Subject: Tracked excavator for our hire fleets

Hello,

We supply hire fleets that lay drains and foundations between existing buildings. We need a compact tracked excavator with an enclosed cab, a toothed bucket and a dozer blade, and we expect to take 600 a year.

It travels by low-loader, so with the boom folded down and the door shut it may be at most 2.55 m wide, 3.1 m high and 9 t. On site it works in mud, rain and demolition rubble with reinforcing bar in it. Average ground pressure must stay under 45 kPa, and it must climb a 25° ramp.

The sites are tight. As the upper body turns, its tail must stay within the width of the tracks. The machine must also trench along a wall on either hand with its tracks parallel to it, the trench's near edge no more than 200 mm inside the outer line of the tracks.

It should dig 3.5 m deep, with a breakout force at the teeth of 50 kN from the bucket and 35 kN from the arm. On level ground it must hold a 5 kN bucketful at full reach in any direction without tipping. Crews will also lower pipes of that weight on a sling. The blade should lift 350 mm clear of the ground and reach 300 mm below it.

We run hydraulic breakers, so we need an oil supply on the arm that their hoses can join through 20 mm pipe fittings. Electrics must be 12 V, like the rest of the fleet.

The driver needs to open the front of the cab to talk to people in the trench. Nothing may move if he brushes a lever while climbing in.

Regards,
Fleet purchasing

---

**A short tail against a long reach**

Two demands pull against each other. The tail may not leave the tracks, yet 5 kN at full reach must not tip the machine. I start from the tracks. At 7.8 t the machine weighs 76.5 kN and stands on 2.27 m between wheel centres. Shoes 350 mm wide would give 76.5 / (2 × 0.35 × 2.27) = 48 kPa, which fails. Shoes of 450 mm give 37 kPa. With the tracks 1,830 mm apart they measure 2,280 mm overall, so the tail may have a radius of 1,140 mm. I use 1,134 mm.

A longer tail would balance the load with less mass, but it would swing out over the tracks. So the mass must be dense and low. A cast steel counterweight of about 650 kg closes the tail, and a 70 mm steel plate of about 430 kg lies under it. The worst direction is forward, over the idlers, which stand only 0.86 m ahead of the slewing axis. The plate's centre is 0.75 m behind the axis, so it adds 4.2 kN × 1.61 m / 5.04 m = 1.3 kN at the bucket's pin. I estimate a tipping load of 6.2 kN forward with the blade up, so the plate supplies the whole margin.

**Digging beside a wall**

With a boom fixed to the upper body, a trench parallel to the tracks would lie near the middle of the machine. Its edge would be at least 600 mm inside the track line. A boom foot sliding sideways on a rail would need the space where the cab stands. I therefore hang the boom on a bracket that turns 60° each way about an upright 110 mm king pin, 840 mm from the slewing axis. Slewing the body back by the same angle sets the boom parallel to the tracks again, 800 mm off centre to the right or 620 mm to the left. The bucket is 705 mm wide over its side cutters. Its edge comes 13 mm beyond the right track and stays 167 mm inside the left one.

The bracket joins the upright king pin, two level pins for boom and boom cylinder, and an ear that the swing cylinder pushes sideways. I make it one steel casting, because a weldment would put its seams in the corners where those loads meet. Two 30 mm ribs lead the load from the nose back toward the slewing ring. 

**Force at the teeth**

The boom is 3.70 m and the arm 1.66 m between pins, and the teeth turn on a radius of 1.04 m. With the boom fully down its tip pin is 1.41 m below ground, so the depth is 1.41 + 1.66 + 1.04 = 4.1 m.

At 24.5 MPa a 95 mm bucket cylinder pushes 174 kN. Through ears 352 mm long that is roughly 174 × 352 / 1,040 = 59 kN, or 58 kN with the links' angles counted. A 100 mm arm cylinder pushes 192 kN on a 556 mm heel, or 107 kNm, which is 40 kN at 2.7 m. These are values at the best lever. A cylinder acting straight on the bucket would turn it through too small an angle, so two side links and a bucket link carry the push round the arm's nose.

Boom and arm are welded boxes of S355 plate. The arm's sides and flanges are 8 mm thick. Where the side links pivot, the arm cylinder's digging force bends it with 40 × 1.31 = 52 kNm, about 210 MPa at the plate edges. S355 yields at 355 MPa, but the welds' fatigue life has still to be worked out.

The boom cylinder pushes 254 kN on a 60 mm pin held by lugs 82.5 mm either side of its middle. On bare lugs the pin would bend under 127 × 65 mm = 8.3 kNm, or 390 MPa. Bosses inside the lugs therefore reach to within 1 mm of the cylinder's eye.

**Tracks for rubble**

Rubber tracks would be kinder to paving, but reinforcing bar cuts them and this machine arrives by low-loader. I choose steel chains of 39 links. The sprocket has 19 teeth and the chain takes every second gap. As the number is odd, every gap gets its turn. Two bought drives of 9 kNm pull 2 × 9 / 0.237 = 76 kN, against 32 kN of slope force on the ramp.

The blade swings on two pins 1.5 m behind its edge. A 130 mm stroke moves the edge from 445 mm above ground to 395 mm below.

**The driver above the valves**

The cab stands on the left, with the bonnet and diesel behind and to the right. The floor lies 222 mm above the base plate, which leaves room for the valve bank, and the roof ends at 2,770 mm. A hinged door would sweep a wide arc beside a wall. Mine moves outward and back on parallel links and then slides along the cab. The front window has two panes, and the lower one lifts 585 mm. Pilot oil passes a lock valve before it reaches any lever, so with the lock lever raised the controls are dead.

The diesel and pump, about 300 kg, stand on four mounts of 450 N/mm. That gives 12 Hz, well below a four-cylinder engine's firing rate at idle.

**Making 600 a year**

Frames, boom, arm and blade are laser-cut plate, bent where needed and MIG welded. This asks for stock thicknesses and room beside each fillet. Shoes and rollers run to thousands, so they are drop forged, with draft. Roof, hood, bonnet top and door skin are pressed. Cab and bonnet walls curve one way only and can be rolled. The bucket's lip is 450 HB wear steel. Its points are investment cast and held by spring pins, so they can be changed on site.

I buy the diesel, pump, valves, cylinders, drives, slewing ring, swivel, chains, glass and seat, and design to their mounting faces.

The lower frame gets its rollers, idlers, drives and chains first, then the shoes one after another, each lip coming down on its neighbour's nose. Blade, swivel and ring follow, and the upper frame is lowered on. Power unit, tanks, ballast, floor, bonnet and seat go in before the cab comes down over the controls. Bracket, boom, arm, bucket and hoses are last.

**Against the brief**

- Transport: met, at 2,300 of 2,550 mm over the blade, 2,770 of 3,100 mm high and 7.8 of 9 t.
- Ground pressure: met, 37 of 45 kPa.
- Ramp: enough drive force; grip and brake holding to be tested.
- Tail within the tracks: 6 mm inside as drawn, but a sand-cast face of this size can stray as far; the counterweight's must be machined or drawn further in.
- Wall trench: met, 13 mm outside the track line on the right and 167 mm inside on the left, where 200 mm is allowed.
- Depth: met, 4.1 m for 3.5 m.
- Breakout: met, 58 and 40 kN at the best lever for 50 and 35 kN.
- Tipping: 6.2 kN estimated; to be tested.
- Sling: a hook is welded into the bucket link; it still needs a safety latch and has to be proof-loaded. For slung loads ISO 10567 allows 75% of the tipping load, here 4.65 kN at full reach. The brief names no reach for the pipes, and 5 kN may hang up to 4.65 × 5.04 / 5 = 4.69 m ahead of the idlers, 0.35 m short of full reach. A lift chart in the cab must give this limit, corrected by the tipping test.
- Blade: met, 445 mm up and 395 mm down for 350 and 300 mm.
- Breaker supply: provided by an auxiliary spool and two stop valves for 20 mm pipe on the arm; flow and return pressure to be tested with the breakers.
- 12 V and opening front: met, with 12 V battery, starter, lamp and wiper, and a lower pane that lifts 585 mm.
- Mud and rain: not shown. Chains and carrier rollers are bought sealed, but track rollers, idlers and boom joints have no seals and must get them; cab and bonnet need a spray test.
- Brushed levers: met only while the lock lever is raised; the driver has to raise it himself before he climbs out. In case he forgets, a door switch must cut the pilot oil as the door opens, and keep it cut until the door is shut and he has then raised and lowered the lock lever: pulling the door shut takes his arm past the left joystick.

Some weak spots stay open. With the cylinders fully out, the arm's digging force falls to about two fifths and the bucket's to about a sixth. The door swings about 70 mm outside the blade's width as it opens; whether these two suit the sites has to be asked of the buyer. Once open, the door stands outside the tail's circle. It could crush someone as the body slews; the door switch must also prevent that. The raised blade's cylinder clears the ballast bolts by only about 16 mm, so the ballast's sag and the ring's tilt must be worked out. The pin between bucket cylinder and side links reaches about 670 MPa at its surface when a fully curled bucket is blocked at full pressure, so it needs a fatigue test. The sling hangs from it and 42CrMo4 yields at 650 MPa in this size, so pin and bushes must grow first. I claim no roll-over rating for the cab. At 7.8 t it needs one: the frame must be strengthened and tested to ISO 12117-2, with a seat belt.

The model that follows has none of these changes yet; each one holds up its release.

design.py (build123d, millimetres) builds the pieces and their assembly, and ends with product, the parts list, where each made piece names the folder of its shop programs. Its other words: bodies: what moves as one, the first standing still; joins: how the copies of a body hold; joints: a tree, each at 0 in the pose drawn; loops: pins that close a linkage; couples: gears, screws, belts and cables; cables: drawn only; order: each copy with the way it comes from, and how far; show: about six seconds of the product at work; digs: goes into the ground; carries: the load of its use; yearly: how many are made in a year; spec: the ratings, loads, sizes and flows of such a product. Part 1 of 5:

FILE: design.py
"""Compact crawler excavator with cab. The front is -x, the operator's left is -y, and the slewing axis is z."""
from functools import cache
from math import acos, asin, atan2, copysign, cos, degrees, dist, pi, radians, sin, tan
from typing import NamedTuple

from build123d import *


class Round(NamedTuple):
    """A circle that an outline wraps; r is positive where the outline turns left."""
    x: float
    y: float
    r: float


def polar(r, angle, about=(0, 0)):
    return about[0] + r * cos(radians(angle)), about[1] + r * sin(radians(angle))


def bearing(a, b):
    return degrees(atan2(b[1] - a[1], b[0] - a[0]))


def included(a, b, opposite):
    return degrees(acos((a * a + b * b - opposite * opposite) / (2 * a * b)))


def apex(a, b, from_a, from_b):
    """The point at these distances from a and b, left of the way from a to b."""
    return polar(from_a, bearing(a, b) + included(from_a, dist(a, b), from_b), a)


def plus(a, b):
    return a[0] + b[0], a[1] + b[1]


def oblong(w, h, r=0, at=(0, 0)):
    return [(at[0] + x * w / 2, at[1] + y * h / 2, r)[:3 if r else 2] for x, y in ((-1, -1), (1, -1), (1, 1), (-1, 1))]


# Plate and pins
LUG, LUG_AT, LUG_R, EYE_W = 25, 82.5, 60, 70  # thickness, middle and radius of the lugs that hold a cylinder's eye
PIN, LINK_PIN, FOOT_PIN, KING_PIN, PIN_PLAY = 60, 50, 70, 110, 0.15
SPIGOT, FLAG, FLAG_REACH = 40, 12, 75
BUSH_WALL, BUSH_L, BUSH_FIT, SEAT_L, SEAT_STEP = 5, 60, 0.09, 62, 0.5

# Tracks
GAUGE, TRACK_X = 1830, 275
LINKS, PITCH, TEETH = 39, 154, 19
WRAP = 720 / TEETH  # the chain's bushes take every second gap of the sprocket
WRAP_R = PITCH / 2 / sin(radians(WRAP / 2))
REAR_PINS, FRONT_PINS = [polar(WRAP_R, WRAP * k) for k in range(3)], [polar(WRAP_R, 180 - WRAP * k) for k in (1.5, 0.5)]
RUN_START, RUN_END = (x + way * (PITCH ** 2 - (WRAP_R - z) ** 2) ** 0.5 for (x, z), way in ((REAR_PINS[-1], -1), (FRONT_PINS[0], 1)))
RUN_LINKS = LINKS // 2 - len(REAR_PINS + FRONT_PINS)
WHEELBASE = RUN_LINKS * PITCH - RUN_START + RUN_END
RAIL_IN, RAIL_OUT, RAIL_Y, RAIL_W, CHAIN_BUSH, CHAIN_PIN, TOOTH_UP, SEAT_PLAY = 35, 38, 50, 30, 42, 24, 12, 0.5
SHOE_W, SHOE_T, GROUSER_H, GROUSERS, SHOE_NOSE, SHOE_LIP = 450, 10, 20, (30, 81, 132), 12, 17  # nose and lip overlap at the pins
SHOE_HOLES = [((a + b) / 2, y * RAIL_Y) for a, b in zip(GROUSERS, GROUSERS[1:]) for y in (-1, 1)]
SHOE_SOLE = [(-SHOE_NOSE, 0), (PITCH - 25, 0), (PITCH - 13, SHOE_T + 2), (PITCH + SHOE_LIP, SHOE_T + 2)]
AXLE_Z = WRAP_R + RAIL_OUT + SHOE_T + GROUSER_H
IDLER, SPROCKET = (TRACK_X - WHEELBASE / 2, AXLE_Z), (TRACK_X + WHEELBASE / 2, AXLE_Z)
IDLER_D, IDLER_TREAD, IDLER_RIB, IDLER_W, IDLER_HUB = 410, round(2 * (WRAP_R * cos(radians(WRAP / 2)) - RAIL_IN) - 0.05, 1), 30, 130, 138
WEB_HOLES = [polar(115, 60 * k) for k in range(6)]
ROLLER_D, ROLLER_FLANGE, ROLLER_L, ROLLER_X = 130, 156, 239, (-585, -105, 280, 665, 1050)
ROLLER_HUB, ROLLER_FILLET, WELD_GROOVE, ROLLER_RIM = 90, 3, 5, (68, 76, 86)  # root, crest and side of a flange
ROLLER_Z = AXLE_Z - WRAP_R + RAIL_IN + ROLLER_D / 2
CARRIER_D, CARRIER_X = 90, 240
CARRIER = (CARRIER_X, AXLE_Z + WRAP_R - RAIL_IN - CARRIER_D / 2)
DRIVE_D, DRIVE_FLANGE, DRIVE_PCD, SPROCKET_T, MOTOR_PLATE = 240, 310, 275, 25, 30
DRIVE_HOLES = [polar(DRIVE_PCD / 2, 30 * k) for k in range(12)]

# Lower frame
BEAM_W, BEAM_T, BEAM_FRONT, BEAM_REAR = 130, 10, -615, 1140
BEAM = [(BEAM_W, 130), (BEAM_W, 310, 30), (70, 380, 30), (-70, 380, 30), (-BEAM_W, 310, 30), (-BEAM_W, 130)]
BEAM_SLOPE, STAND_FOOT, STAND_TOP = 180 - bearing(*BEAM[1:3]), (100, 345), 495
GUARD_BOLTS, CHAIN_GUARD_T = (-860, -722), 20
YOKE_H, YOKE_X, BULKHEAD_X = 100, -620, -100
YOKE_L, YOKE_CLIP, YOKE_FOOT = 290, 35, 12  # its clipped corners recoil into the track beam, and its feet run between the side guides
GUIDE_X, GUIDE_T, SIDE_GUIDE_W = -795, 20, 34
GUIDE_Z = (AXLE_Z - YOKE_H / 2 - YOKE_FOOT - 0.5 - GUIDE_T, AXLE_Z + YOKE_H / 2 + 0.5)
YOKE_HOLES = [(y, z) for y in (-46, 46) for z in (-28, 28)]
BEAM_IN = GAUGE / 2 - BEAM_W
BELLY_Z, DECK_Z, DECK_T, WALL_T, WALL_X = 250, 508, 12, 15, (-132, 600)
DECK_SLOPE = 38
DECK_EDGE = BEAM_IN - DECK_T * sin(radians(DECK_SLOPE))
DECK = [(DECK_EDGE, DECK_Z - (DECK_EDGE - 500) * tan(radians(DECK_SLOPE))), (500, DECK_Z, 40)]
DECK += [(-y, *rest) for y, *rest in DECK[::-1]]
TOWER_R = 360
HOSE_HOLE, HOSE_Z = 70, 380
TOWER = [(*polar(TOWER_R / cos(pi / 8), 112.5 + 45 * k), 65) for k in range(8)]
SEAT_Z, BASE_Z, BASE_T = 680, 780, 25
MODULE, RING_TEETH, PINION_TEETH = 7, 77, 14
PINION = (MODULE * (RING_TEETH - PINION_TEETH) / 2, 0)
INNER_HOLES, OUTER_HOLES = [polar(320, 360 / 28 * k) for k in range(28)], [polar(390, 12 * k) for k in range(30)]
SWIVEL_HOLES, SLEW_HOLES = [polar(85, 45 + 90 * k) for k in range(4)], [polar(108, 30 + 60 * k) for k in range(6)]

# Blade
BLADE_W, BLADE_ARM_Y, BLADE_ARM, BLADE_BACK = 2300, 425, 40, -1620
BLADE_PIVOT, BLADE_BASE, BLADE_ROD, CROSS_TUBE = (-300, 420), (-520, 590), (-1360, 280), (-760, 305)
EDGE_TIP, EDGE_ANGLE, EDGE_H, EDGE_T, BEVEL, LAND = (-1800, 0), 58, 140, 15, 30, 2
BOARD = [polar(EDGE_H / 2, EDGE_ANGLE, EDGE_TIP), (*polar(EDGE_H + 165, EDGE_ANGLE, EDGE_TIP), 270), (-1762, 440)]
BLADE_BOX = [plus(BOARD[-1], (8.5, 6)), (-1680, 490, 40), (BLADE_BACK, 430, 40), (BLADE_BACK, 135, 40), (-1741, 58)]

# Upper frame
TAIL_R, SKIRT_T, FRONT_X, LOBE_X, RIB_Z, RIB_PITCH = 1120, 6, -420, -520, 890, 75
DECK_TOP, FLOOR_Z, FLOOR_T = BASE_Z + BASE_T, 1035, 8
SKIRT_H = FLOOR_Z - FLOOR_T - BASE_Z
WEIGHT_ANGLE, WEIGHT_T, WEIGHT_H = 31, 148, 540
BALLAST_ANGLE, BALLAST_R, BALLAST_T, BALLAST_HOLES = 50, (550, 1100), 70, [polar(680, a) for a in (-28, 28)]
WEIGHT_HOLES = [polar(1060, a) for a in (-22, 0, 22)]
CORNER_Y, CORNER = -981, Round(-10, -450, 670)
LEFT_SKIRT = [(FRONT_X, CORNER_Y), CORNER, Round(0, 0, TAIL_R), polar(TAIL_R + 0.2, -WEIGHT_ANGLE - 2)]
RIGHT_SKIRT = [polar(TAIL_R + 0.2, WEIGHT_ANGLE + 2), Round(0, 0, TAIL_R), Round(LOBE_X + 120, 917, 120), (LOBE_X, 600)]
KING, POST_D, POST_Z, KING_Z = (-820, 180), 150, (897, 1085), DECK_TOP - BUSH_L
NOSE_ROOT = (FRONT_X, -280)
MAIN_RIB_Y, MAIN_RIB_T, RIB_HOLE, RIB_HOLES = 194, 30, 90, [(x, 890) for x in (-230, -10, 110)]
SWING_BASE, SWING_EAR, SWING_Z = (260, 510), (-40, 280), 930
COVER_Y, COVER_Z, COVER_W, COVER_H, LAMP = -575, 915, 550, 185, (-175, 0)
COVER_HOLES = [(y * (COVER_W / 2 - 16), z * (COVER_H / 2 - 16)) for y in (-1, 1) for z in (-1, 1)]
LAMP_HOLES = [plus(LAMP, (0, z)) for z in (-62, 62)]
HOSE_PLATE, MANIFOLD = (-330, -45), (-450, 190)
UNITS = {"Engine": (640, 250, 440, 420), "Radiator": (560, 648, 400, 110), "Valve bank": (-170, -690, 340, 400), "Battery": (182, 313, 400, 180),
         "Oil tank": (120, 810, 400, 300), "Fuel tank": (-290, 790, 400, 300)}  # middle and size of each foot
FOOT_T, TANK_L, TANK_W, TANK_H, CRANK_Z = 10, 330, 270, 520, 230
CUSHION_D, CUSHION_H, CUSHION_STUD, CUSHION_THREAD = 60, 40, 20, 24  # the engine's rubber mounts
PORT_T, OIL_PORTS, OIL_FILLER, FUEL_PORTS, FUEL_FILLER = 15, [(-100, 70), (110, -50)], (-10, -85), [(-110, -80), (-20, -80)], (120, 0)
NECK_D, NECK_BORE, NECK_L, NECK_LEAN, NECK_TURN = 44, 34, 340, 55, -32
SPOOLS, SPOOL_PITCH = "left track, right track, blade, slew, swing, auxiliary, bucket, arm, boom".split(", "), 36
TERMINALS = [(x, 55, 197) for x in (-120, 120)]  # the battery's minus and plus
PUMP_HOLES = [polar(110, 45 + 90 * k) for k in range(4)]

# Bonnet
BONNET_R, BONNET_T, SEAM_Z, GRILLE_X = 1110, 2, 1390, -130
BONNET = [Round(0, 0, BONNET_R), Round(LOBE_X + 120, 906, 120), (LOBE_X, 560, 120), (GRILLE_X, 440, 60)]
DOME, DOME_R, DOME_TOP, HOOD_H = (350, 250), 3000, 1650, 55
HOOD = [(-35, -80, 150), (700, -80, 180), (700, 590, 260), (400, 860, 260), (-35, 860, 220)]
HOOD_TAPER, HOOD_LAP, HANDLE_W, HANDLE_D = 18, 70, 250, 20
GRAB_HANDLE = [(-HANDLE_W / 2, 0), (-HANDLE_W / 2, 80, 40), (HANDLE_W / 2, 80, 40), (HANDLE_W / 2, 0)]
HANDLE_FOOT, FINGER_RECESS = 108, [(512, 1624, 2), (545, 1646, 8), (640, 1635, 8), (678, 1604, 2)]
LOCK_L, LOCK_THROW, PAD_T, HANDLE_AT, HANDLE_TURN, KEEPER_AT = 11, 9, 4, (-206, 805), -12, (-12, 469)  # lock, pads and keeper
EXHAUST, EXHAUST_L, EXHAUST_MITRE, EXHAUST_HOLE = (185, -110), 360, 35, 70
STAY_ANGLES, STAY_Z = (40, 70, 100), 1070
VENT_ANGLES, VENT_Z, VENT_W, VENT_H = [37 + 1.7 * k for k in range(28)], (1175, 1305), 20, 110  # the cooling air's way out, behind the radiator
GRILLE_Y, GRILLE_Z, GRILLE_W, GRILLE_H = 210, 1300, 350, 370
GRILLE_HOLES = [(y * (GRILLE_W / 2 - 12), z) for y in (-1, 1) for z in (-150, 60)]
LOUVRES, LOUVRE_PITCH, LOUVRE_ANGLE = 5, 66, 25

# Cab
CAB_Y, CAB_W, POST, LEAN, CAB_T, CAB_BASE_T, EAVE_Z, ROOF_Z, ROOF_T, CROWN_R = -625, 780, 70, 4, 2.5, 6, 2590, 2765, 1.5, 2000
CAB_Z, WALL_TOP = FLOOR_Z + CAB_BASE_T, EAVE_Z + 15
SIDE_C, SIDE_R, POST_R, POST_T = (100, -180), 900, 55, 4
CAB_ROUNDS = [Round(*SIDE_C, SIDE_R), Round(330, CAB_Y, 400), Round(SIDE_C[0], 2 * CAB_Y - SIDE_C[1], SIDE_R)]
CAB_WALL = [(-360, CAB_Y - 350), *CAB_ROUNDS, (-360, CAB_Y + 350)]
CAB_PLAN = [*CAB_ROUNDS, *(Round(FRONT_X + POST_R, CAB_Y + s * (CAB_W / 2 - POST_R), POST_R) for s in (1, -1))]
ROOF_PLAN = [*CAB_ROUNDS, Round(-255, CAB_Y + 315, 85), Round(995, CAB_Y, 1374), Round(-255, CAB_Y - 315, 85)]
CAB_HOLES = [(x, CAB_Y + s * y) for x, y in ((-310, 335), (-100, 393), (615, 225)) for s in (-1, 1)]
SKYLIGHT, SKYLIGHT_LAP = oblong(285, 710, 60, (-178, CAB_Y)), 15
BEADS = [(288, 0, 640, 56, 0), (222, 232, 500, 56, -1), (222, -232, 500, 56, 1)]  # x, y, length, width, angle
EDGE_BEAD, EDGE_BEAD_Y, EDGE_BEAD_W = [(-15, 22), (215, 22), (440, -44)], 330, 22  # follows the roof's curved side
FRONT_W, SILL_H, SILL_T, POST_L = CAB_W - 2 * POST, 120, 5, 1560
SASH, SASH_BAR, PANE_T, PANE_Z = (SILL_H + 4, POST_L - SILL_H), 629, 5, (-22, -12)  # ends of the window, its meeting bar, and the backs of the lower and the upper pane
RAIL_DEPTH, RAIL_WALL, CATCH_Z, CATCH_PITCH, LATCH_X, LATCH_THROW = 18, 3, -36, 117, 268, 12  # the latches' bolts drop into a row of holes
RAIL_L, SILL_L = SASH[1] - SASH[0], FRONT_W - 2 * RAIL_DEPTH
LATCH_Y, LOWER_LIFT = [sum(SASH) / 2 + k * CATCH_PITCH for k in (-2, 5)], 5 * CATCH_PITCH
RUN_T, PANE_ROOM = 2, 1.25  # the rubber run that the panes slide in
GROOVE, RUN_Z = RAIL_WALL + RUN_T, (PANE_Z[0] - RUN_T, PANE_Z[1] + PANE_T + RUN_T)
PANES = [(SASH[0] + GROOVE, SASH_BAR + 11), (SASH_BAR - 11, SASH[1] - GROOVE)]
PANEL_HOLES, LEAD_HOLE, HARNESS = [(-140, 0), (140, 0)], 30, (-140, CAB_Y + 330)
SPINDLE, WIPER_PARK, WIPER_SWEEP = (-75, -22), -30, 90
DOORWAY = [(-305, 1110, 50), (375, 1110, 30), (375, 2555, 30), (-204, 2555, 80)]
DOOR_T, SEAL_T, SEAL_FREE = 2, 6, 8  # the seal as the shut door squeezes it, and free
DOOR_WINDOWS = [[(-100, 1880, 90), (320, 1880, 110), (320, 2495, 50), (-120, 2495, 50), (-125, 2380, 50), (-187, 2320, 50), (-213, 1970, 50)],
                [(-125, 1160, 40), (330, 1160, 90), (330, 1620, 70), (-20, 1620, 150), (-255, 1400, 70), (-255, 1300, 35), (-125, 1285, 30)]]
SIDE_WINDOW = oblong(690, 560, 40, (135, 2240))
SHELF_Z, SHELF_X, SHELF_EDGE, INSTRUMENTS, TRAY = 1945, (-260, 400), CAB_Y + 330, (85, CAB_Y + 395), (-60, CAB_Y + 385)
REAR_WINDOW = oblong(600, 740, 60, (CAB_Y, 2150))
DOOR_TURN, DOOR_SHIFT, DOOR_LINK, LINK_Z, LINK_T = 6, (210, -88), 190, (1121, 2544), 12  # the door swings out on its links, and then slides back on its rail
DOOR_PIN, PIN_SPAN, SLIDE_ANGLE, DOOR_SLIDE, SLIDE_OUT, CARRIAGE_X, CARRIAGE_L, CARRIAGE_H = (62, -1005), 150, -3, 320, 22, 168, 140, 24
CARRIAGE_HOLES, SLIDE_HOLES = oblong(100, 24, at=(CARRIAGE_X, -SLIDE_OUT)), [(CARRIAGE_X + 55 - 108 * k, -SLIDE_OUT) for k in range(5)]
DOOR_FRAME, RIB_T, STILE_L, RECESS = 20, 6, 1350, 10
DOOR_SHUT = [DOOR_PIN, polar(-PIN_SPAN, SLIDE_ANGLE, DOOR_PIN)]
DOOR_OPEN = [polar(dist(p, (0, 0)), bearing((0, 0), p) + DOOR_TURN, DOOR_SHIFT) for p in DOOR_SHUT]
DOOR_PIVOTS = [apex(a, b, DOOR_LINK, DOOR_LINK) for a, b in zip(DOOR_SHUT, DOOR_OPEN)]
DOOR_ANGLES = [bearing(a, b) for a, b in zip(DOOR_PIVOTS, DOOR_OPEN)]
DOOR_STOP = polar(26, DOOR_ANGLES[0] + 90, polar(35, DOOR_ANGLES[0], DOOR_PIVOTS[0]))
SLIDE = Pos(*DOOR_PIN) * Rot(Z=SLIDE_ANGLE)
SHOULDER, WASHER_T = 16, 1.9  # each eye lies between two washers
LINK_STEP = (LINK_T + SHOULDER) / 2
CATCH_R, CATCH_THROW = 65, 8  # a plunger in the guide link holds the door open
HANDLE, LOCK = (190, 1760), (163, 1630)  # way along the cab's wall, and height
HANDLE_RECESS = [(130, 1560, 18), (175, 1560, 25), (235, 1690, 80), (235, 1865, 25), (152, 1865, 18)]

# Operator's station
MOUNT_X, MOUNT_L, MOUNT_W, MOUNT_H = 330, 380, 490, 290
CONSOLE_X, CONSOLE_Y, CONSOLE_W, CONSOLE_T, CONSOLE_Z = 45, 300, 110, 4, 1440
CONSOLE = [(123, 0), (-95, 0, 14), (-95, -62, 14), (85, -210)]  # from the joystick's foot
CONSOLE_HOLE, CONSOLE_LEADS, LEVER_STAND = 60, [(260, -160), (260, 160)], (168, 420)
LOCK_PIVOT, LOCK_Y, LOCK_SWING, LOCK_HOLES = (110, 1190), -366, 32, [(-205, 1162), (-205, 1218)]
LOCK_ROD = [(0, 0), (-235, 290, 60), (-285, 485)]
STATION_HOLES = [(x, y) for x in (115, 560) for y in (-150, 150)]
SEAT_HOLES = [(x, y) for x in (-120, 120) for y in (-232, 232)]
JOYSTICK_HOLES, ROCKER_HOLES = [(-72, 0), (72, 0)], [(-45, 0), (45, 0)]
ROCKERS = [(-265, CAB_Y - 32), (-265, CAB_Y + 32), (-262, CAB_Y + 222), (-262, CAB_Y - 222)]  # left and right track, and the pedals for swing and auxiliary oil
HAND_LEVERS = [(232, 312), (354, 312)]  # blade and throttle
ROCKER_Z, LEVER_D, STICK_D, LEVER_THROW = 40, 20, 14, 10
LEVER, HAND_LEVER, STICK = ([(0, 0), (0, 70, 3 * d), polar(length, 90 - lean, (0, 70))] for d, length, lean in ((LEVER_D, 365, 22), (LEVER_D, 70, 15), (STICK_D, 170, 25)))

# Boom bracket, boom and arm, as seen from the left: (x, z) from the king pin, the boom's foot and the boom's tip
FOOT, LIFT_BASE, BRACKET_W, EAR_TOP = (60, 1340), (-262, 962), 400, 1190
BRACKET_WAIST, BRACKET_FLANGE, BRACKET_FACE, BRACKET_THROAT, LIFT_FLAG = 160, 35, -165, -128, -75  # half its width below the waist, and the fronts of its web
BRACKET_HAUNCH = 45  # in the throat, under the upper jaw
BOOM_W, BOOM_T, FLANGE_T, INSET, FOOT_W = 260, 8, 10, 10, 290
TIP, LIFT_ROD, CROWD_BASE = (-3120, 1985), (-1145, 1445), (-1300, 2175)
BOOM_TOP = [Round(0, 0, 78), (-943, 2090, 450), (-2830, 2090)]
BOOM_BOTTOM = [(-2830, 1868), (-1198, 1668, 350), Round(0, 0, 78)]
PIPE_D, PIPE_WALL, PIPE_Y, PIPE_UP = 20, 3, (107, 143), 22
PIPE_RUN, PIPE_CRANK, PIPE_BEND, PIPE_TIP, TIP_CLAMP = (700, -2660), 70, 50, -2990, -2930  # the run on the boom's top: way up the back, and x of its end
SPRING_L, SPRING_COILS = 190, 19
ARM_W, ARM_BOSS_W, ARM_NOSE_R = 200, 220, 62
CROWD_ROD, CURL_BASE, LINK_PIVOT, NOSE = (-305, 465), (-400, 0), (-30, -1385), (-10, -1655)
HEEL, ELBOW = (-350, 385), (85, 45)
ARM_VALVE, VALVE_HOLES = (-45, -1075), [(0, -40), (0, 40)]
ARM_PIPE = [(-115, -530), (-165, -600, 50), (-120, ARM_VALVE[1], 40), plus(ARM_VALVE, (-10, 0))]
KNUCKLE, EAR_PIN = (-175, -1765), (40, -350)  # the ear pin is measured from the arm's nose
LINK_L, LINK_FORK, LINK_TIE = dist(KNUCKLE, plus(NOSE, EAR_PIN)), 120, (60, 100)

# Bucket, from the arm's nose
BUCKET_W, SHELL_T, SIDE_T, RIM_Z, LIP, LIP_ANGLE, LIP_L, LIP_T, TOOTH_PITCH = 580, 8, 10, -40, (950, -60), 52, 150, 20, 167
SHELL = [(88, RIM_Z - 5), (5, -185, 40), (*polar(-895, LIP_ANGLE, LIP), 270), polar(-LIP_L, LIP_ANGLE, LIP)]
BUCKET_BEAM_T = 15
POINT_AT, POINT_L, POINT_PIN, POINT_PLAY = (15, 3), 155, (28, 10), 0.5  # the point's base from the lip's edge; its pin's place, size and play
CUTTER_T, CUTTER_FLARE, CUTTER_HOLES = 12, 65, [(835, -85), (735, -85), (785, -140)]
CUTTER = [(0, -180), (0, RIM_Z + 20, 60), polar(75, CUTTER_FLARE, (0, RIM_Z + 20))]

# Diameter and length of each pin
EYE_SPAN, LINK_SPAN = 2 * LUG_AT + LUG, ARM_BOSS_W + 2 + 2 * LUG
PIN_SIZES = {"Eye pin": (PIN, EYE_SPAN), "Blade pin": (PIN, EYE_W + 2 + 2 * LUG), "Swing pin": (PIN, 100), "King pin": (KING_PIN, EAR_TOP - KING_Z), "Foot pin": (FOOT_PIN, BRACKET_W),
             "Tip pin": (PIN, BOOM_W + 2 * LUG), "Curl pin": (LINK_PIN, EYE_SPAN - 10), "Link pin": (LINK_PIN, LINK_SPAN)}


class Ram(NamedTuple):
    bore: int
    rod: int
    closed: int
    stroke: int
    pin: int = PIN
    ports: int = -1  # the side that they are on; 0: a block on each side of the head


RAMS = {"Boom": Ram(115, 65, 1390, 860, ports=1), "Arm": Ram(100, 60, 1378, 950), "Bucket": Ram(95, 55, 1075, 738, LINK_PIN, 0),
        "Swing": Ram(80, 45, 872, 490, ports=1), "Blade": Ram(125, 65, 836, 130)}

RAM_WALL, RAM_NECK, RAM_FLOOR, PISTON_L, RAM_NOSE, GUARD_UP = 10, 90, 120, 70, 105, 82
ROD_GUARD, SHIELD_X, SHIELD_W, SHIELD_UP, SHIELD_BOLT, PORT_BLOCK = 1350, (150, 290), 280, 96, (220, 105), (125, 120)
HEX = {5: (8, 3.5), 6: (10, 4), 8: (13, 5.3), 10: (16, 6.4), 12: (18, 7.5), 14: (21, 8.8), 16: (24, 10), 20: (30, 12.5), 24: (36, 15)}  # ISO 4017: flats, head
STOP_NUT = {5: (4.7, 6.2), 8: (6.8, 9.2), 16: (14.8, 19.6)}  # ISO 10511: hexagon, overall
UP, DOWN = (Align.CENTER, Align.CENTER, Align.MIN), (Align.CENTER, Align.CENTER, Align.MAX)


# Outlines and stock shapes

def path(nodes, shift=0, closed=False):
    """Lines and arcs through corners (x, y), filleted corners (x, y, r) and Rounds, moved to the left by shift."""
    circles = []
    for k, node in enumerate(nodes):
        if len(node) == 3 and not isinstance(node, Round):
            come, go = runs_between(nodes[k - 1], node)[2], runs_between(node, nodes[(k + 1) % len(nodes)])[2]
            turn = (go - come + 180) % 360 - 180
            r = copysign(node[2], turn)
            node = (*polar(r / cos(radians(turn / 2)), come + turn / 2 + 90, node), r)
        circles.append(Round(node[0], node[1], (node[2] if len(node) == 3 else 0) - shift))
    runs = [runs_between(a, b) for a, b in zip(circles, circles[1:] + circles[:closed])]
    edges = []
    for k, (start, end, way) in enumerate(runs):
        edges.append(Edge.make_line(start, end))
        onward = runs[(k + 1) % len(runs)][0]
        if (closed or k + 1 < len(runs)) and dist(end, onward) > 1e-6:
            edges.append(Edge.make_tangent_arc(end, polar(1, way), onward))
    return edges


def runs_between(a, b):
    """Start, end and heading of the straight from one node to the next."""
    ra, rb = (node.r if isinstance(node, Round) else 0 for node in (a, b))
    way = bearing(a, b) - degrees(asin((rb - ra) / dist(a[:2], b[:2])))
    return polar(ra, way - 90, a), polar(rb, way - 90, b), way


def outline(nodes, shift=0):
    return Face(Wire(path(nodes, shift, closed=True)))


def plate(shape, t, holes=(), cutouts=(), plane=Plane.XZ):
    """Flat plate about the plane. holes: (d, centre, centre, ...)."""
    with BuildPart() as part:
        with BuildSketch(plane.offset(-t / 2)):
            add(outline(shape) if isinstance(shape, list) else shape)
            for d, *centres in holes:
                with Locations(*centres):
                    Circle(d / 2, mode=Mode.SUBTRACT)
            for cutout in cutouts:
                add(outline(cutout) if isinstance(cutout, list) else cutout, mode=Mode.SUBTRACT)
        extrude(amount=t, dir=plane.z_dir)
    return part.part


def slab(shape, t, holes=(), cutouts=()):
    """Flat plate that lies on z = 0."""
    return plate(shape, t, holes, cutouts, Plane.XY.offset(t / 2))


def strip(nodes, t, width, shift=0, plane=Plane.XZ):
    """Bent or rolled plate; its thickness lies left of the nodes."""
    a, b = Wire(path(nodes, shift)), Wire(path(nodes, shift + t))
    return plate(Face(Wire([*a.edges(), *b.edges(), Edge.make_line(a @ 0, b @ 0), Edge.make_line(a @ 1, b @ 1)])), width, plane=plane)


def rolled(nodes, shift, t, keep, cutouts=(), runs=slice(None)):
    """Upright rolled sheet, right of the shifted nodes, with its edges square to its faces."""
    skin = Shell([Face.extrude(edge, (0, 0, 3000)) for edge in path(nodes, shift)[runs]]) & keep
    for cutout in cutouts:
        skin -= cutout
    with BuildPart() as part:
        add(Solid.thicken(Shell(skin.faces()), -t))
    return part.part


def tube(d, bore, length):
    with BuildPart() as part:
        Cylinder(d / 2, length)
        Hole(bore / 2)
    return part.part


def box_tube(w, h, wall, length):
    return slab(oblong(w, h, 3 * wall), length, cutouts=[oblong(w - 2 * wall, h - 2 * wall, 2 * wall)])


def bent(edges, d, wall=0, plane=Plane.XZ):
    """Rod or tube along a path that is drawn on the plane."""
    edges = [plane * edge for edge in edges]
    with BuildPart() as part:
        with BuildSketch(Plane(edges[0] @ 0, z_dir=edges[0] % 0)):
            Circle(d / 2)
            if wall:
                Circle(d / 2 - wall, mode=Mode.SUBTRACT)
        sweep(path=Wire(edges))
    return part.part


def spun(nodes):
    """A body of revolution about z, from its half section (r, z)."""
    with BuildPart() as part:
        with BuildSketch(Plane.XZ):
            add(outline(nodes))
        revolve(axis=Axis.Z)
    return part.part


def drilled(body, d, places, depth):
    """Holes that go into the body at each place, against its z."""
    with BuildPart() as part:
        add(body)
        with Locations(*places):
            Cylinder(d / 2, depth, align=DOWN, mode=Mode.SUBTRACT)
    return part.part


def facing(origin, way, across=None):
    return Plane(origin=origin, x_dir=across, z_dir=way).location


def side(point, y=0):
    return Pos(point[0], y, point[1])


def eye(centre, flag_angle, d=PIN):
    """The holes of a lug: its pin's, and the tapped one for the pin's flag."""
    return [(d, centre), (12, polar(FLAG_REACH, flag_angle, centre))]


def foot_holes(unit):
    return oblong(UNITS[unit][2] - 36, UNITS[unit][3] - 36)


# Pins, bushes and fasteners

@cache
def make_bolt(d, length):
    with BuildPart() as bolt:
        with BuildSketch():
            RegularPolygon(HEX[d][0] / 2, 6, major_radius=False)
        extrude(amount=HEX[d][1])
        Cylinder(d / 2, length, align=DOWN)
    return bolt.part


def make_nut(d, flats, height):
    return slab([polar(flats / 2 / cos(pi / 6), 60 * k) for k in range(6)], height, [(d, (0, 0))])


def make_stop_nut(d):
    height, overall = STOP_NUT[d]
    return make_nut(d, HEX[d][0], height) + slab(Circle(0.45 * HEX[d][0]), overall, [(d, (0, 0))])


def make_grommet(hole, t):
    r, wall = hole / 2, min(5, hole / 6)
    bore, lip = r - wall, r + wall / 4
    return spun([(bore, -3), (lip, -3), (lip, 0), (r, 0), (r, t), (lip, t), (lip, t + 3), (bore, t + 3)])


@cache
def make_pin(d, length):
    r = (d - PIN_PLAY) / 2
    return spun([(0, -length), (r - 3, -length), (r, 3 - length), (r, 0), (SPIGOT / 2, 0), (SPIGOT / 2, FLAG + 3), (SPIGOT / 2 - 2, FLAG + 5), (0, FLAG + 5)])


def make_link_pin():
    return drilled(make_pin(*PIN_SIZES["Link pin"]), 12, [Pos(Z=-LINK_SPAN) * Rot(X=180)], 26)


def make_pin_keeper():
    return slab([Round(0, 0, 48), Round(FLAG_REACH, 0, 22)], FLAG, [(13.5, (0, 0), (FLAG_REACH, 0))])


def make_pin_flag():
    return slab([Round(0, 0, 48), Round(FLAG_REACH, 0, 22)], FLAG, [(SPIGOT + 0.1, (0, 0)), (13.5, (FLAG_REACH, 0))])


def make_bush(pin):
    return tube(pin + 2 * BUSH_WALL + BUSH_FIT, pin, BUSH_L)


def boss(pin, d, length):
    seat = pin + 2 * BUSH_WALL
    return drilled(tube(d, seat - SEAT_STEP, length), seat, [Pos(Z=length / 2), Pos(Z=-length / 2) * Rot(X=180)], SEAT_L)


def make_lug_boss(pin):
    return tube(pin + 35, pin, LUG_AT - LUG / 2 - EYE_W / 2 - 1)


# Tracks

def chain_pins():
    """Where the pins lie, from the sprocket's axis; the first is behind the sprocket."""
    top = [*REAR_PINS, *((RUN_START - k * PITCH, WRAP_R) for k in range(RUN_LINKS + 1)), *((x - WHEELBASE, z) for x, z in FRONT_PINS)]
    return top + [(x, -z) for x, z in top[:0:-1]]


def shoe_places():
    """Over each pin, on the links' outer face, with x toward the next pin."""
    for a, b in zip(chain_pins(), chain_pins()[1:] + chain_pins()[:1]):
        (x, z), (out_x, out_z) = polar(RAIL_OUT, bearing(a, b) - 90, a), polar(1, bearing(a, b) - 90)
        yield facing((x, 0, z), (out_x, 0, out_z), (-out_z, 0, out_x))


def chain_link():
    """A pair of offset links with its bush, and the pin that runs in the next bush."""
    axis, rail, end, cheek = -RAIL_OUT, -RAIL_OUT - RAIL_IN, RAIL_IN + 2, RAIL_W / 2 - 0.5
    with BuildPart() as link:
        for s in (-1, 1):
            add(Pos(Y=s * RAIL_Y) * plate([(end, rail), (PITCH - end, rail), (PITCH - end, 0), (end, 0)], RAIL_W))
            for x, y in ((0, -1), (PITCH, 1)):
                with Locations((x, s * (RAIL_Y + y * (RAIL_W - cheek) / 2), axis)):
                    add(plate([Round(0, 0, RAIL_IN), (-y * 40, y * RAIL_IN), (-y * 40, -y * RAIL_IN)], cheek))
        for x, d, length in ((0, CHAIN_BUSH, 2 * RAIL_Y - 2), (PITCH, CHAIN_PIN, 2 * RAIL_Y + RAIL_W + 6)):
            with Locations(side((x, axis)) * Rot(X=90)):
                Cylinder(d / 2, length)
        add(plate(oblong(72, 22, at=(GROUSERS[1], axis - 1)), SHOE_W), mode=Mode.SUBTRACT)
    return drilled(link.part, 12, [Pos(*p) for p in SHOE_HOLES], 30)


def make_track_chain():
    link = chain_link()
    with BuildPart() as chain:
        add([at * link for at in shoe_places()])
        with Locations(Rot(X=90)):  # drawn standing still, as a belt: the bushes that go round with the sprocket leave a lane for its teeth
            Cylinder(WRAP_R + TOOTH_UP + 0.02, SPROCKET_T + 0.2, mode=Mode.SUBTRACT)
    return chain.part


def shoe_forging():
    top, last = SHOE_T + GROUSER_H, GROUSERS[-1]
    ribs = [node for x in GROUSERS[::-1] for node in ((x + 9, SHOE_T, 3), (x + 5.5, top, 2), (x - 5.5, top, 2), (x - 9, SHOE_T, 3))]
    section = [*SHOE_SOLE, (PITCH + SHOE_LIP - 1, SHOE_T + 9, 2), (last + 7, SHOE_T + 11, 2), *ribs[1:], (4, SHOE_T, 20), (1 - SHOE_NOSE, SHOE_T - 3, 2)]
    with BuildPart() as shoe:
        with BuildSketch():
            Rectangle(4 * PITCH, SHOE_W)
        extrude(amount=top + 1, taper=6)
        add(plate(section, SHOE_W + 2), mode=Mode.INTERSECT)
    return shoe.part


def make_shoe():
    return drilled(shoe_forging(), 13.5, [Pos(*p, SHOE_T) for p in SHOE_HOLES], SHOE_T)


def make_sprocket():
    gaps = [360 / TEETH * k for k in range(TEETH)]
    rim = [node for a in gaps for node in (polar(WRAP_R + TOOTH_UP, a - 7.5), Round(*polar(WRAP_R + SEAT_PLAY - 0.05, a), -CHAIN_BUSH / 2 - SEAT_PLAY), polar(WRAP_R + TOOTH_UP, a + 7.5))]
    return plate(rim, SPROCKET_T, [(DRIVE_D + 0.6, (0, 0)), (15.5, *DRIVE_HOLES)], plane=Plane.XY)


def idler_body(stock=0):
    """As forged, with stock on the treads and the hub's faces, or as milled."""
    flange, tread, hub = IDLER_D / 2, IDLER_TREAD / 2, IDLER_HUB / 2 + stock
    rib = IDLER_RIB + stock
    half = [(flange - rib / 17.5, rib), (tread + 2 * stock, rib, 1), (tread + stock / 2, IDLER_W / 2),
            (tread - 28, IDLER_W / 2, 4), (tread - 34, 16, 12), (66, 16, 12), (61.3 - stock / 11, hub), (0, hub)]
    return spun([(flange, 0), *half, *[(r, -z, *fillet) for r, z, *fillet in half[::-1]]])


def make_idler():
    return drilled(drilled(idler_body(), PIN + 2 * BUSH_WALL, [Pos(Z=IDLER_HUB / 2)], IDLER_HUB), 8.5, [Pos(*p, 20) for p in WEB_HOLES], 40)


def make_roller_half():  # two forgings are welded into one roller
    bore, tread, flange, hub = LINK_PIN / 2 + BUSH_WALL, ROLLER_D / 2, ROLLER_FLANGE / 2, ROLLER_HUB / 2
    root, crest, cheek = ROLLER_RIM
    return spun([(bore, 0), (tread - WELD_GROOVE, 0), (tread, WELD_GROOVE), (tread, root, ROLLER_FILLET), (flange, crest), (flange, cheek), (hub, cheek), (hub, ROLLER_L / 2), (bore, ROLLER_L / 2)])


def make_roller_shaft():
    half = BEAM_W - BEAM_T - 0.02
    with BuildPart() as shaft:
        Cylinder((LINK_PIN - PIN_PLAY) / 2, 2 * half)
        chamfer(shaft.edges().filter_by(GeomType.CIRCLE), 2)
    return drilled(shaft.part, 20, [Pos(Z=half), Pos(Z=-half) * Rot(X=180)], 44)


def make_carrier_roller():
    return spun([(15, -75), (CARRIER_D / 2, -75), (CARRIER_D / 2, 72), (CARRIER_D / 2 - 8, 85), (0, 85), (0, 60), (20, 60), (20, 40), (15, 40)])


def make_carrier_shaft():
    return spun([(0, -115), (12, -115), (12, -80), (22, -80), (22, -75.1), (14.95, -75.1), (14.95, 40.1), (19.9, 40.1), (19.9, 59.9), (0, 59.9)])


def make_travel_motor():
    flange, body = DRIVE_FLANGE / 2, DRIVE_D / 2 - 10
    unit = spun([(0, -260), (body, -260, 20), (body, -BEAM_W), (flange, -BEAM_W), (flange, -105), (body + 15, -105), (body + 15, -40), (70, -40), (70, 60), (80, 60), (80, 90), (0, 90)])
    return drilled(unit, 14, [Pos(*p, -105) for p in DRIVE_HOLES], 25)


def make_travel_hub():
    flange, hub, seat = DRIVE_FLANGE / 2, DRIVE_D / 2, -SPROCKET_T / 2
    unit = spun([(70.05, -39.9), (flange, -39.9), (flange, seat), (hub, seat), (hub, 185, 12), (0, 185), (0, 90.1), (80.1, 90.1), (80.1, 59.9), (70.05, 59.9)])
    return drilled(unit, 14, [Pos(*p, seat) for p in DRIVE_HOLES], 28)


def make_yoke_arm():
    rear, top = YOKE_X - LUG - IDLER[0], YOKE_H / 2
    front, clip, foot = rear - YOKE_L, rear - YOKE_CLIP, -top - YOKE_FOOT
    return plate([(front, foot), (clip, foot), (rear, -top), (rear, top - YOKE_CLIP), (clip, top), (front, top)], LUG, eye((0, 0), 0))


def make_yoke_base():
    half = [(EYE_SPAN / 2, -YOKE_H / 2), (EYE_SPAN / 2, YOKE_H / 2 - YOKE_CLIP), (EYE_SPAN / 2 - YOKE_CLIP, YOKE_H / 2)]
    return plate([*half, *[(-y, z) for y, z in half[::-1]]], LUG, [(15.5, *YOKE_HOLES)], plane=Plane.YZ)


def make_tensioner():  # spring and grease ram in one, at their set length
    length = BULKHEAD_X - YOKE_X
    with BuildPart() as unit:
        Box(124, 90, 22, align=UP)
        Cylinder(35, length, align=UP)
        with Locations(*[(0, 0, 50 + 38 * k) for k in range(9)]):
            Torus(46, 13)
        with Locations((0, 0, length - 150)):
            Cylinder(60, 20, align=UP)
    return drilled(drilled(unit.part, 14, [Pos(*p, 22) for p in YOKE_HOLES], 22), 16, [Pos(Z=length)], 30)


# Lower frame

def make_track_beam():
    beam = strip(BEAM, BEAM_T, BEAM_REAR - BEAM_FRONT, plane=Plane.YZ.offset((BEAM_FRONT + BEAM_REAR) / 2))
    return drilled(beam, 22, [Pos(x, -BEAM_W, ROLLER_Z) * Rot(X=90) for x in ROLLER_X], 2 * BEAM_W)


def make_beam_end():
    return plate([(BEAM_W, 120), (BEAM_W, 330, 30), (78, 392, 30), (-78, 392, 30), (-BEAM_W, 330, 30), (-BEAM_W, 120)], BEAM_T, plane=Plane.YZ)


def make_bulkhead():
    inside = strip(BEAM, BEAM_T, 40, plane=Plane.YZ)
    return (plate([(BEAM_W - 5, 255), (BEAM_W - 5, 308), (68, 375), (-68, 375), (5 - BEAM_W, 308), (5 - BEAM_W, 255)], 20, [(17.5, (0, AXLE_Z))], plane=Plane.YZ) - inside).solid()


def make_idler_guard(hand):
    with BuildPart() as guard:
        add(strip([(BEAM_W, 85), (BEAM_W, 390, 30), (78, 442)], -BEAM_T, 1000, plane=Plane.YZ.offset(-720)))
        add(plate([(-975, 150), (-915, 85), (-600, 85), (-470, 150), (-470, 500), (-975, 500)], 400), mode=Mode.INTERSECT)
    guard = drilled(guard.part, 17.5, [Pos(x, BEAM_W, ROLLER_Z) * Rot(X=90) for x in GUARD_BOLTS], BEAM_T)
    guard = drilled(guard, 22, [Pos(ROLLER_X[0], BEAM_W, ROLLER_Z) * Rot(X=90)], BEAM_T)
    return guard if hand > 0 else mirror(guard, Plane.XZ)


def make_idler_guide():
    return slab(oblong(YOKE_L, 50), GUIDE_T)


def make_side_guide():  # keeps the idler in line with the rollers
    return slab(oblong(YOKE_L, SIDE_GUIDE_W), YOKE_FOOT)


def make_chain_guard():
    return plate([(-905, 200), (-905, 110), (-860, 62), (-700, 62), (-675, 110), (-675, 200)], CHAIN_GUARD_T, [(16, *[(x, ROLLER_Z) for x in GUARD_BOLTS])])


def make_carrier_stand():
    with BuildPart() as stand:
        with Locations((0, STAND_FOOT[0], STAND_TOP)):
            Box(50, 40, 200, align=DOWN)
        split(bisect_by=Plane(Pos(0, *STAND_FOOT) * Rot(X=-BEAM_SLOPE)))
    return drilled(stand.part, 24, [Pos(0, STAND_FOOT[0] - 20, CARRIER[1]) * Rot(X=90)], 40)


def make_motor_plate():
    holes = [(DRIVE_D - 17, SPROCKET), (15.5, *[plus(SPROCKET, p) for p in DRIVE_HOLES])]
    return plate([(830, 300), (830, 200), (1090, 200), (1110, 135), Round(*SPROCKET, 185), (1120, 420, 80)], MOTOR_PLATE, holes)


def make_belly_plate():
    front, rear = WALL_X[0] - 20, WALL_X[1] + 20
    half = [(rear, BEAM_IN), (front, BEAM_IN), (front, TOWER_R + 15), (-TOWER_R - 15, 160)]
    return slab([*half, *[(x, -y) for x, y in half[::-1]]], DECK_T, [(13.5, *SWIVEL_HOLES), (80, (250, 0), (480, 0))])


def make_tower_half():
    height = SEAT_Z - BASE_T - BELLY_Z
    half = strip([(0, TOWER_R), *TOWER[:4], (0, -TOWER_R)], WALL_T, height, plane=Plane.XY.offset(height / 2))
    return drilled(half, HOSE_HOLE, [Rot(Z=a) * Pos(TOWER_R, 0, HOSE_Z - BELLY_Z) * Rot(Y=90) for a in (135, 225)], WALL_T)


def make_deck():
    with BuildPart() as deck:
        add(strip(DECK, -DECK_T, WALL_X[1] - WALL_X[0] + 24, plane=Plane.YZ.offset(sum(WALL_X) / 2)))
        add(slab(TOWER, 1000), mode=Mode.SUBTRACT)
    return deck.part


def make_front_wall():
    return plate([(TOWER_R, BELLY_Z), (BEAM_IN, BELLY_Z), (BEAM_IN, 280), *DECK[:2], (TOWER_R, DECK_Z)], WALL_T, plane=Plane.YZ)


def make_rear_wall():
    return plate([(-BEAM_IN, 280), (-BEAM_IN, BELLY_Z), (BEAM_IN, BELLY_Z), (BEAM_IN, 280), *DECK], WALL_T, [(HOSE_HOLE, (-300, HOSE_Z), (300, HOSE_Z))], plane=Plane.YZ)


def make_ring_seat():
    return slab(Circle(402), BASE_T, [(590, (0, 0)), (16, *INNER_HOLES)])


def make_pivot_lug():
    root = WALL_X[0] - WALL_T / 2
    return plate([(root, BELLY_Z), (root, DECK_Z - 3), Round(*BLADE_PIVOT, LUG_R)], LUG, eye(BLADE_PIVOT, 0))


def make_tower_lug():
    return plate([(-TOWER_R, 440), (-TOWER_R, SEAT_Z - BASE_T), (-TOWER_R - 40, SEAT_Z - BASE_T), Round(*BLADE_BASE, LUG_R)], LUG, eye(BLADE_BASE, -15))


def gear(teeth, inner, outer, backlash):
    """Outline of involute teeth between two radii, the first tooth on x."""
    pitch = MODULE * teeth / 2
    base = pitch * cos(radians(20))
    involute = lambda r: tan(acos(min(base / r, 1))) - acos(min(base / r, 1))
    flank = [(r, degrees((pi * MODULE / 2 - backlash) / 2 / pitch + involute(pitch) - involute(r))) for r in (max(inner, base), pitch, outer)]
    edges = []
    for a in (360 / teeth * k for k in range(teeth)):
        rise, fall = [polar(r, a - half) for r, half in flank], [polar(r, a + half) for r, half in flank[::-1]]
        root = [polar(inner, a + flank[0][1]), polar(inner, a + 360 / teeth - flank[0][1])] if inner < base else []
        gap = path([fall[-1], *root, polar(flank[0][0], a + 360 / teeth - flank[0][1])])
        edges += [Edge.make_three_point_arc(*rise), Edge.make_line(rise[-1], fall[0]), Edge.make_three_point_arc(*fall), *gap]
    return Face(Wire(edges))


def make_inner_race():
    pitch = MODULE * RING_TEETH / 2
    with BuildPart() as race:
        add(spun([(0, 0), (354.9, 0), (354.9, 30), (364.9, 30), (364.9, 50), (354.9, 50), (354.9, 60), (0, 60)]))
        add(slab(gear(RING_TEETH, pitch - 0.8 * MODULE, pitch + 1.25 * MODULE, -0.4), 60), mode=Mode.SUBTRACT)
    return drilled(race.part, 17.5, [Pos(*p, 60) for p in INNER_HOLES], 60)


def make_outer_race():
    top = BASE_Z - SEAT_Z
    race = spun([(355, 15), (420, 15), (420, top), (355, top), (355, 50.05), (365, 50.05), (365, 29.95), (355, 29.95)])
    return drilled(race, 16, [Pos(*p, top) for p in OUTER_HOLES], 32)


def make_swivel_body():
    body = spun([(0, 0), (102, 0), (102, 24), (65, 24), (65, 440), (40, 440), (40, 220), (46, 220), (46, 200), (0, 200)])
    return drilled(body, 12, [Pos(*p, 24) for p in SWIVEL_HOLES], 24)


def make_swivel_stem():
    with BuildPart() as stem:
        add(spun([(0, 200.1), (45.9, 200.1), (45.9, 219.9), (39.95, 219.9), (39.95, 460), (0, 460)]))
        with Locations((0, 0, 460)):
            Box(80, 80, 170, align=UP)
    return stem.part


# Blade

def make_cutting_edge():
    with BuildPart() as edge:
        add(slab(oblong(EDGE_H, BLADE_W - 24, at=(EDGE_H / 2, 0)), EDGE_T))
        add(plate([(0, LAND), ((EDGE_T - LAND) / tan(radians(BEVEL)), EDGE_T), (0, EDGE_T)], BLADE_W), mode=Mode.SUBTRACT)
    return edge.part


def make_mouldboard():
    return strip(BOARD, -10, BLADE_W - 24)


def make_blade_box():
    return strip(BLADE_BOX, -10, BLADE_W - 24)

def make_blade_end():
    return plate([plus(EDGE_TIP, (0, 4)), (BLADE_BACK + 14, 125, 30), (BLADE_BACK + 14, 440, 40), (-1680, 508, 40), (-1772, 448), (-1660, 262, 260)], 12)


def make_blade_arm():
    nodes = [(BLADE_BACK, 165), (-1250, 165, 900), (-760, 215, 600), Round(*BLADE_PIVOT, 95), (-720, 510, 900), (-1250, 370, 900), (BLADE_BACK, 410)]
    return plate(nodes, BLADE_ARM, [(110, BLADE_PIVOT)])


def make_blade_boss():
    return boss(PIN, 110, EYE_W)


def make_cross_tube():
    return tube(139.7, 119.7, 2 * BLADE_ARM_Y - BLADE_ARM)


def make_blade_gusset():
    return plate([(0, 0), (300, 0), (300, 15), (85, 130, 300), (15, 520), (0, 520)], 12, plane=Plane.XY)


def make_blade_lug():
    return plate([(BLADE_BACK, 410), (BLADE_BACK, 165), Round(*BLADE_ROD, LUG_R), (-1480, 335, 250)], LUG, eye(BLADE_ROD, 180))


# Cylinders, along x from the barrel's eye

def ram_eye(ram, way, width=EYE_W):
    return plate([Round(0, 0, ram.pin / 2 + 22), (way * (RAM_NECK + 5), -way * 32), (way * (RAM_NECK + 5), way * 32)], width, [(ram.pin, (0, 0))])


def ram_ports(ram):
    """The mouths of the head end's and the rod end's port, with z outward."""
    if not ram.ports:
        return [Pos(PORT_BLOCK[0], s * (PORT_BLOCK[1] - 16)) * Rot(X=-50 * s) * Pos(Z=55) for s in (-1, 1)]
    return [Pos(x, ram.ports * (ram.bore / 2 + RAM_WALL + 14)) * Rot(X=-90 * ram.ports) for x in (RAM_FLOOR + 20, RAM_FLOOR + PISTON_L + ram.stroke - 20)]


def make_barrel(name, pads=(), shield=False):
    ram = RAMS[name]
    r, front, gland = ram.bore / 2 + RAM_WALL, ram.closed - RAM_NOSE, RAM_FLOOR + PISTON_L + ram.stroke
    taps = [Pos(x, y, top) for x, top in pads for y in (-25, 25)] + [Pos(SHIELD_BOLT[0], s * SHIELD_BOLT[1], SHIELD_UP) for s in (-1, 1) if shield]
    with BuildPart() as barrel:
        add(Rot(Y=90) * spun([(0, RAM_NECK), (r, RAM_NECK, 12), (r, front - 40), (r + 2, front - 40), (r + 2, front - 10), (r - 14, front - 10), (r - 14, front), (0, front)]))
        add(ram_eye(ram, 1))
        with Locations(*ram_ports(ram)):
            Cylinder(*((17, 22) if ram.ports else (13, 55)), align=DOWN)
        if not ram.ports:
            with Locations((PORT_BLOCK[0], 0, 0)):
                Box(34, 2 * PORT_BLOCK[1], 34)
                Cylinder(r + 5, 20, rotation=(0, 90, 0))
            line = [(PORT_BLOCK[0], r + 14), (gland - 20, r + 14, 20), (gland - 20, r - 20)]  # feeds the rod end
            add(Rot(X=-80) * bent(path(line), 16))
        for x, top in pads:
            with Locations((x, 0, top)):
                Box(36, 80, top - 35, align=DOWN)
        if shield:
            half = [(SHIELD_BOLT[1] + 20, -20, 15), (SHIELD_BOLT[1] + 20, SHIELD_UP), (SHIELD_BOLT[1] - 20, SHIELD_UP), (SHIELD_BOLT[1] - 20, 20, 10)]
            add(plate([*half, *[(-y, *rest) for y, *rest in half[::-1]]], 30, plane=Plane.YZ.offset(SHIELD_BOLT[0])))
        add(Rot(Y=90) * spun([(0, RAM_FLOOR), (ram.bore / 2, RAM_FLOOR), (ram.bore / 2, gland), (ram.rod / 2 + 0.05, gland), (ram.rod / 2 + 0.05, front), (0, front)]), mode=Mode.SUBTRACT)
    return drilled(barrel.part, 10, taps, 20) if taps else barrel.part


def make_rod(name, pad=False, fork=False):
    ram = RAMS[name]
    piston, end = ram.bore / 2 - 0.05, ram.closed - RAM_NECK
    with BuildPart() as rod:
        add(Rot(Y=90) * spun([(0, RAM_FLOOR), (piston, RAM_FLOOR), (piston, RAM_FLOOR + PISTON_L), (ram.rod / 2, RAM_FLOOR + PISTON_L), (ram.rod / 2, end), (0, end)]))
        with Locations((ram.closed, 0, 0)):
            add(ram_eye(ram, -1, 100 if fork else EYE_W))
            if fork:
                Box(140, 48, 140, mode=Mode.SUBTRACT)
        if pad:
            with Locations((end + 10, 0, 0)):
                Box(28, EYE_W, GUARD_UP, align=UP)
    if fork:
        return drilled(rod.part, 12, [Pos(ram.closed - FLAG_REACH, -50, 0) * Rot(X=90)], 26)
    return drilled(rod.part, 10, [Pos(end + 10, y, GUARD_UP) for y in (-25, 25)], 20) if pad else rod.part


def make_guard(length, half, drop, holes, y=25):
    """Channel over a cylinder; its underside is z = 0."""
    guard = strip([(half, -drop), (half, 0, 10), (-half, 0, 10), (-half, -drop)], -4, length, plane=Plane.YZ.offset(length / 2))
    return drilled(guard, 11, [Pos(x, s * y, 4) for x in holes for s in (-1, 1)], 4)


def make_rod_guard():
    return make_guard(ROD_GUARD, 62, 32, [ROD_GUARD - 20])


def make_barrel_guard():
    length = SHIELD_X[1] - SHIELD_X[0]
    shield = make_guard(length, SHIELD_W / 2, 70, [SHIELD_BOLT[0] - SHIELD_X[0]], SHIELD_BOLT[1])
    return shield & plate([(0, 10), (0, -30), (35, -70), (length - 35, -70), (length, -30), (length, 10)], 2 * SHIELD_W)


def make_blade_guard():
    return make_guard(685, 80, 55, [40, 520])


# Upper frame

def make_base_plate():
    r = TAIL_R - SKIRT_T
    nodes = [(FRONT_X + SKIRT_T, CORNER_Y + 3), CORNER._replace(r=CORNER.r - SKIRT_T), Round(0, 0, r), Round(LOBE_X + 120, 917, 120 - SKIRT_T), (LOBE_X + SKIRT_T, 420, 100),
             Round(*KING, 125), plus(NOSE_ROOT, (SKIRT_T, 0))]
    tapped = [plus(UNITS[unit], p) for unit in UNITS if unit != "Battery" for p in foot_holes(unit)]
    holes = [(17.5, *OUTER_HOLES), (26, *WEIGHT_HOLES), (20, *BALLAST_HOLES), (150.5, PINION), (16, *[plus(PINION, p) for p in SLEW_HOLES]), (12, *tapped), (POST_D, KING)]
    return slab(nodes, BASE_T, holes, [oblong(81, 81)])


def make_left_skirt():
    return strip(LEFT_SKIRT, SKIRT_T, SKIRT_H, plane=Plane.XY.offset(SKIRT_H / 2))


def make_right_skirt():
    return strip(RIGHT_SKIRT, SKIRT_T, FLOOR_Z - BASE_Z, plane=Plane.XY.offset((FLOOR_Z - BASE_Z) / 2))


def make_skirt_rib():
    return rolled(LEFT_SKIRT, 0, 4, plate(oblong(1220, 40, 19, (290, RIB_Z)), 3000))


def make_front_plate():
    left = CORNER_Y + 5 - COVER_Y
    nodes = [(left, BASE_Z - COVER_Z), (NOSE_ROOT[1] - COVER_Y, BASE_Z - COVER_Z), (NOSE_ROOT[1] - COVER_Y, BASE_Z + SKIRT_H - COVER_Z), (left, BASE_Z + SKIRT_H - COVER_Z)]
    return plate(nodes, SKIRT_T, [(6, *COVER_HOLES)], [oblong(COVER_W - 60, COVER_H - 30, 8)], Plane.YZ)


def make_lamp_cover():
    slots = [oblong(22, 8, 3.9, (170 + 30 * i, -50 + 20 * k)) for i in range(3) for k in range(3)]
    return plate(oblong(COVER_W, COVER_H, 10), 2, [(6.6, *COVER_HOLES), (5.5, *LAMP_HOLES)], [oblong(126, 96, 2, LAMP), *slots], Plane.YZ)


def make_headlamp():
    with BuildPart() as lamp:
        Box(130, 140, 45, align=DOWN)
        Box(124, 94, 3, align=UP)
    return drilled(lamp.part, 5, [Pos(0, p[1]) for p in LAMP_HOLES], 12)


def make_king_post():
    return tube(POST_D, KING_PIN + 2 * BUSH_WALL, POST_Z[1] - POST_Z[0])


def make_king_boss():  # carries the king pin's lower end
    return tube(POST_D, KING_PIN + 2 * BUSH_WALL, BUSH_L)


def nose_wall(length, step):
    top = FLOOR_Z - BASE_T
    return plate([(0, POST_Z[0] + 15), (step, POST_Z[0] + 15), (step, DECK_TOP), (length, DECK_TOP), (length, top), (0, top)], 15)


def make_left_nose_wall():
    return nose_wall(534, 270)


def make_right_nose_wall():
    return nose_wall(360, 235)


def make_main_rib():  # leads the boom's moment from the nose to the slewing ring
    top = FLOOR_Z - BASE_T
    return plate([(-470, DECK_TOP), (400, DECK_TOP), (400, DECK_TOP + 100), (170, top), (-470, top)], MAIN_RIB_T, [(RIB_HOLE, *RIB_HOLES)])


def make_nose_plate():
    nodes = [NOSE_ROOT, plus(NOSE_ROOT, (0, 46)), (GRILLE_X + 20, -186), (GRILLE_X + 20, 460), (LOBE_X + 12, 590), Round(*KING, 120)]
    holes = [(POST_D, KING), (10, *[plus(HOSE_PLATE, p) for p in ((-55, 45), (-55, -45))], *[plus(MANIFOLD, (0, y)) for y in (-85, 85)])]
    return slab(nodes, BASE_T, holes, [oblong(100, 50, 20, plus(HOSE_PLATE, (15, 0))), oblong(84, 46, 12, plus(MANIFOLD, (0, -39)))])
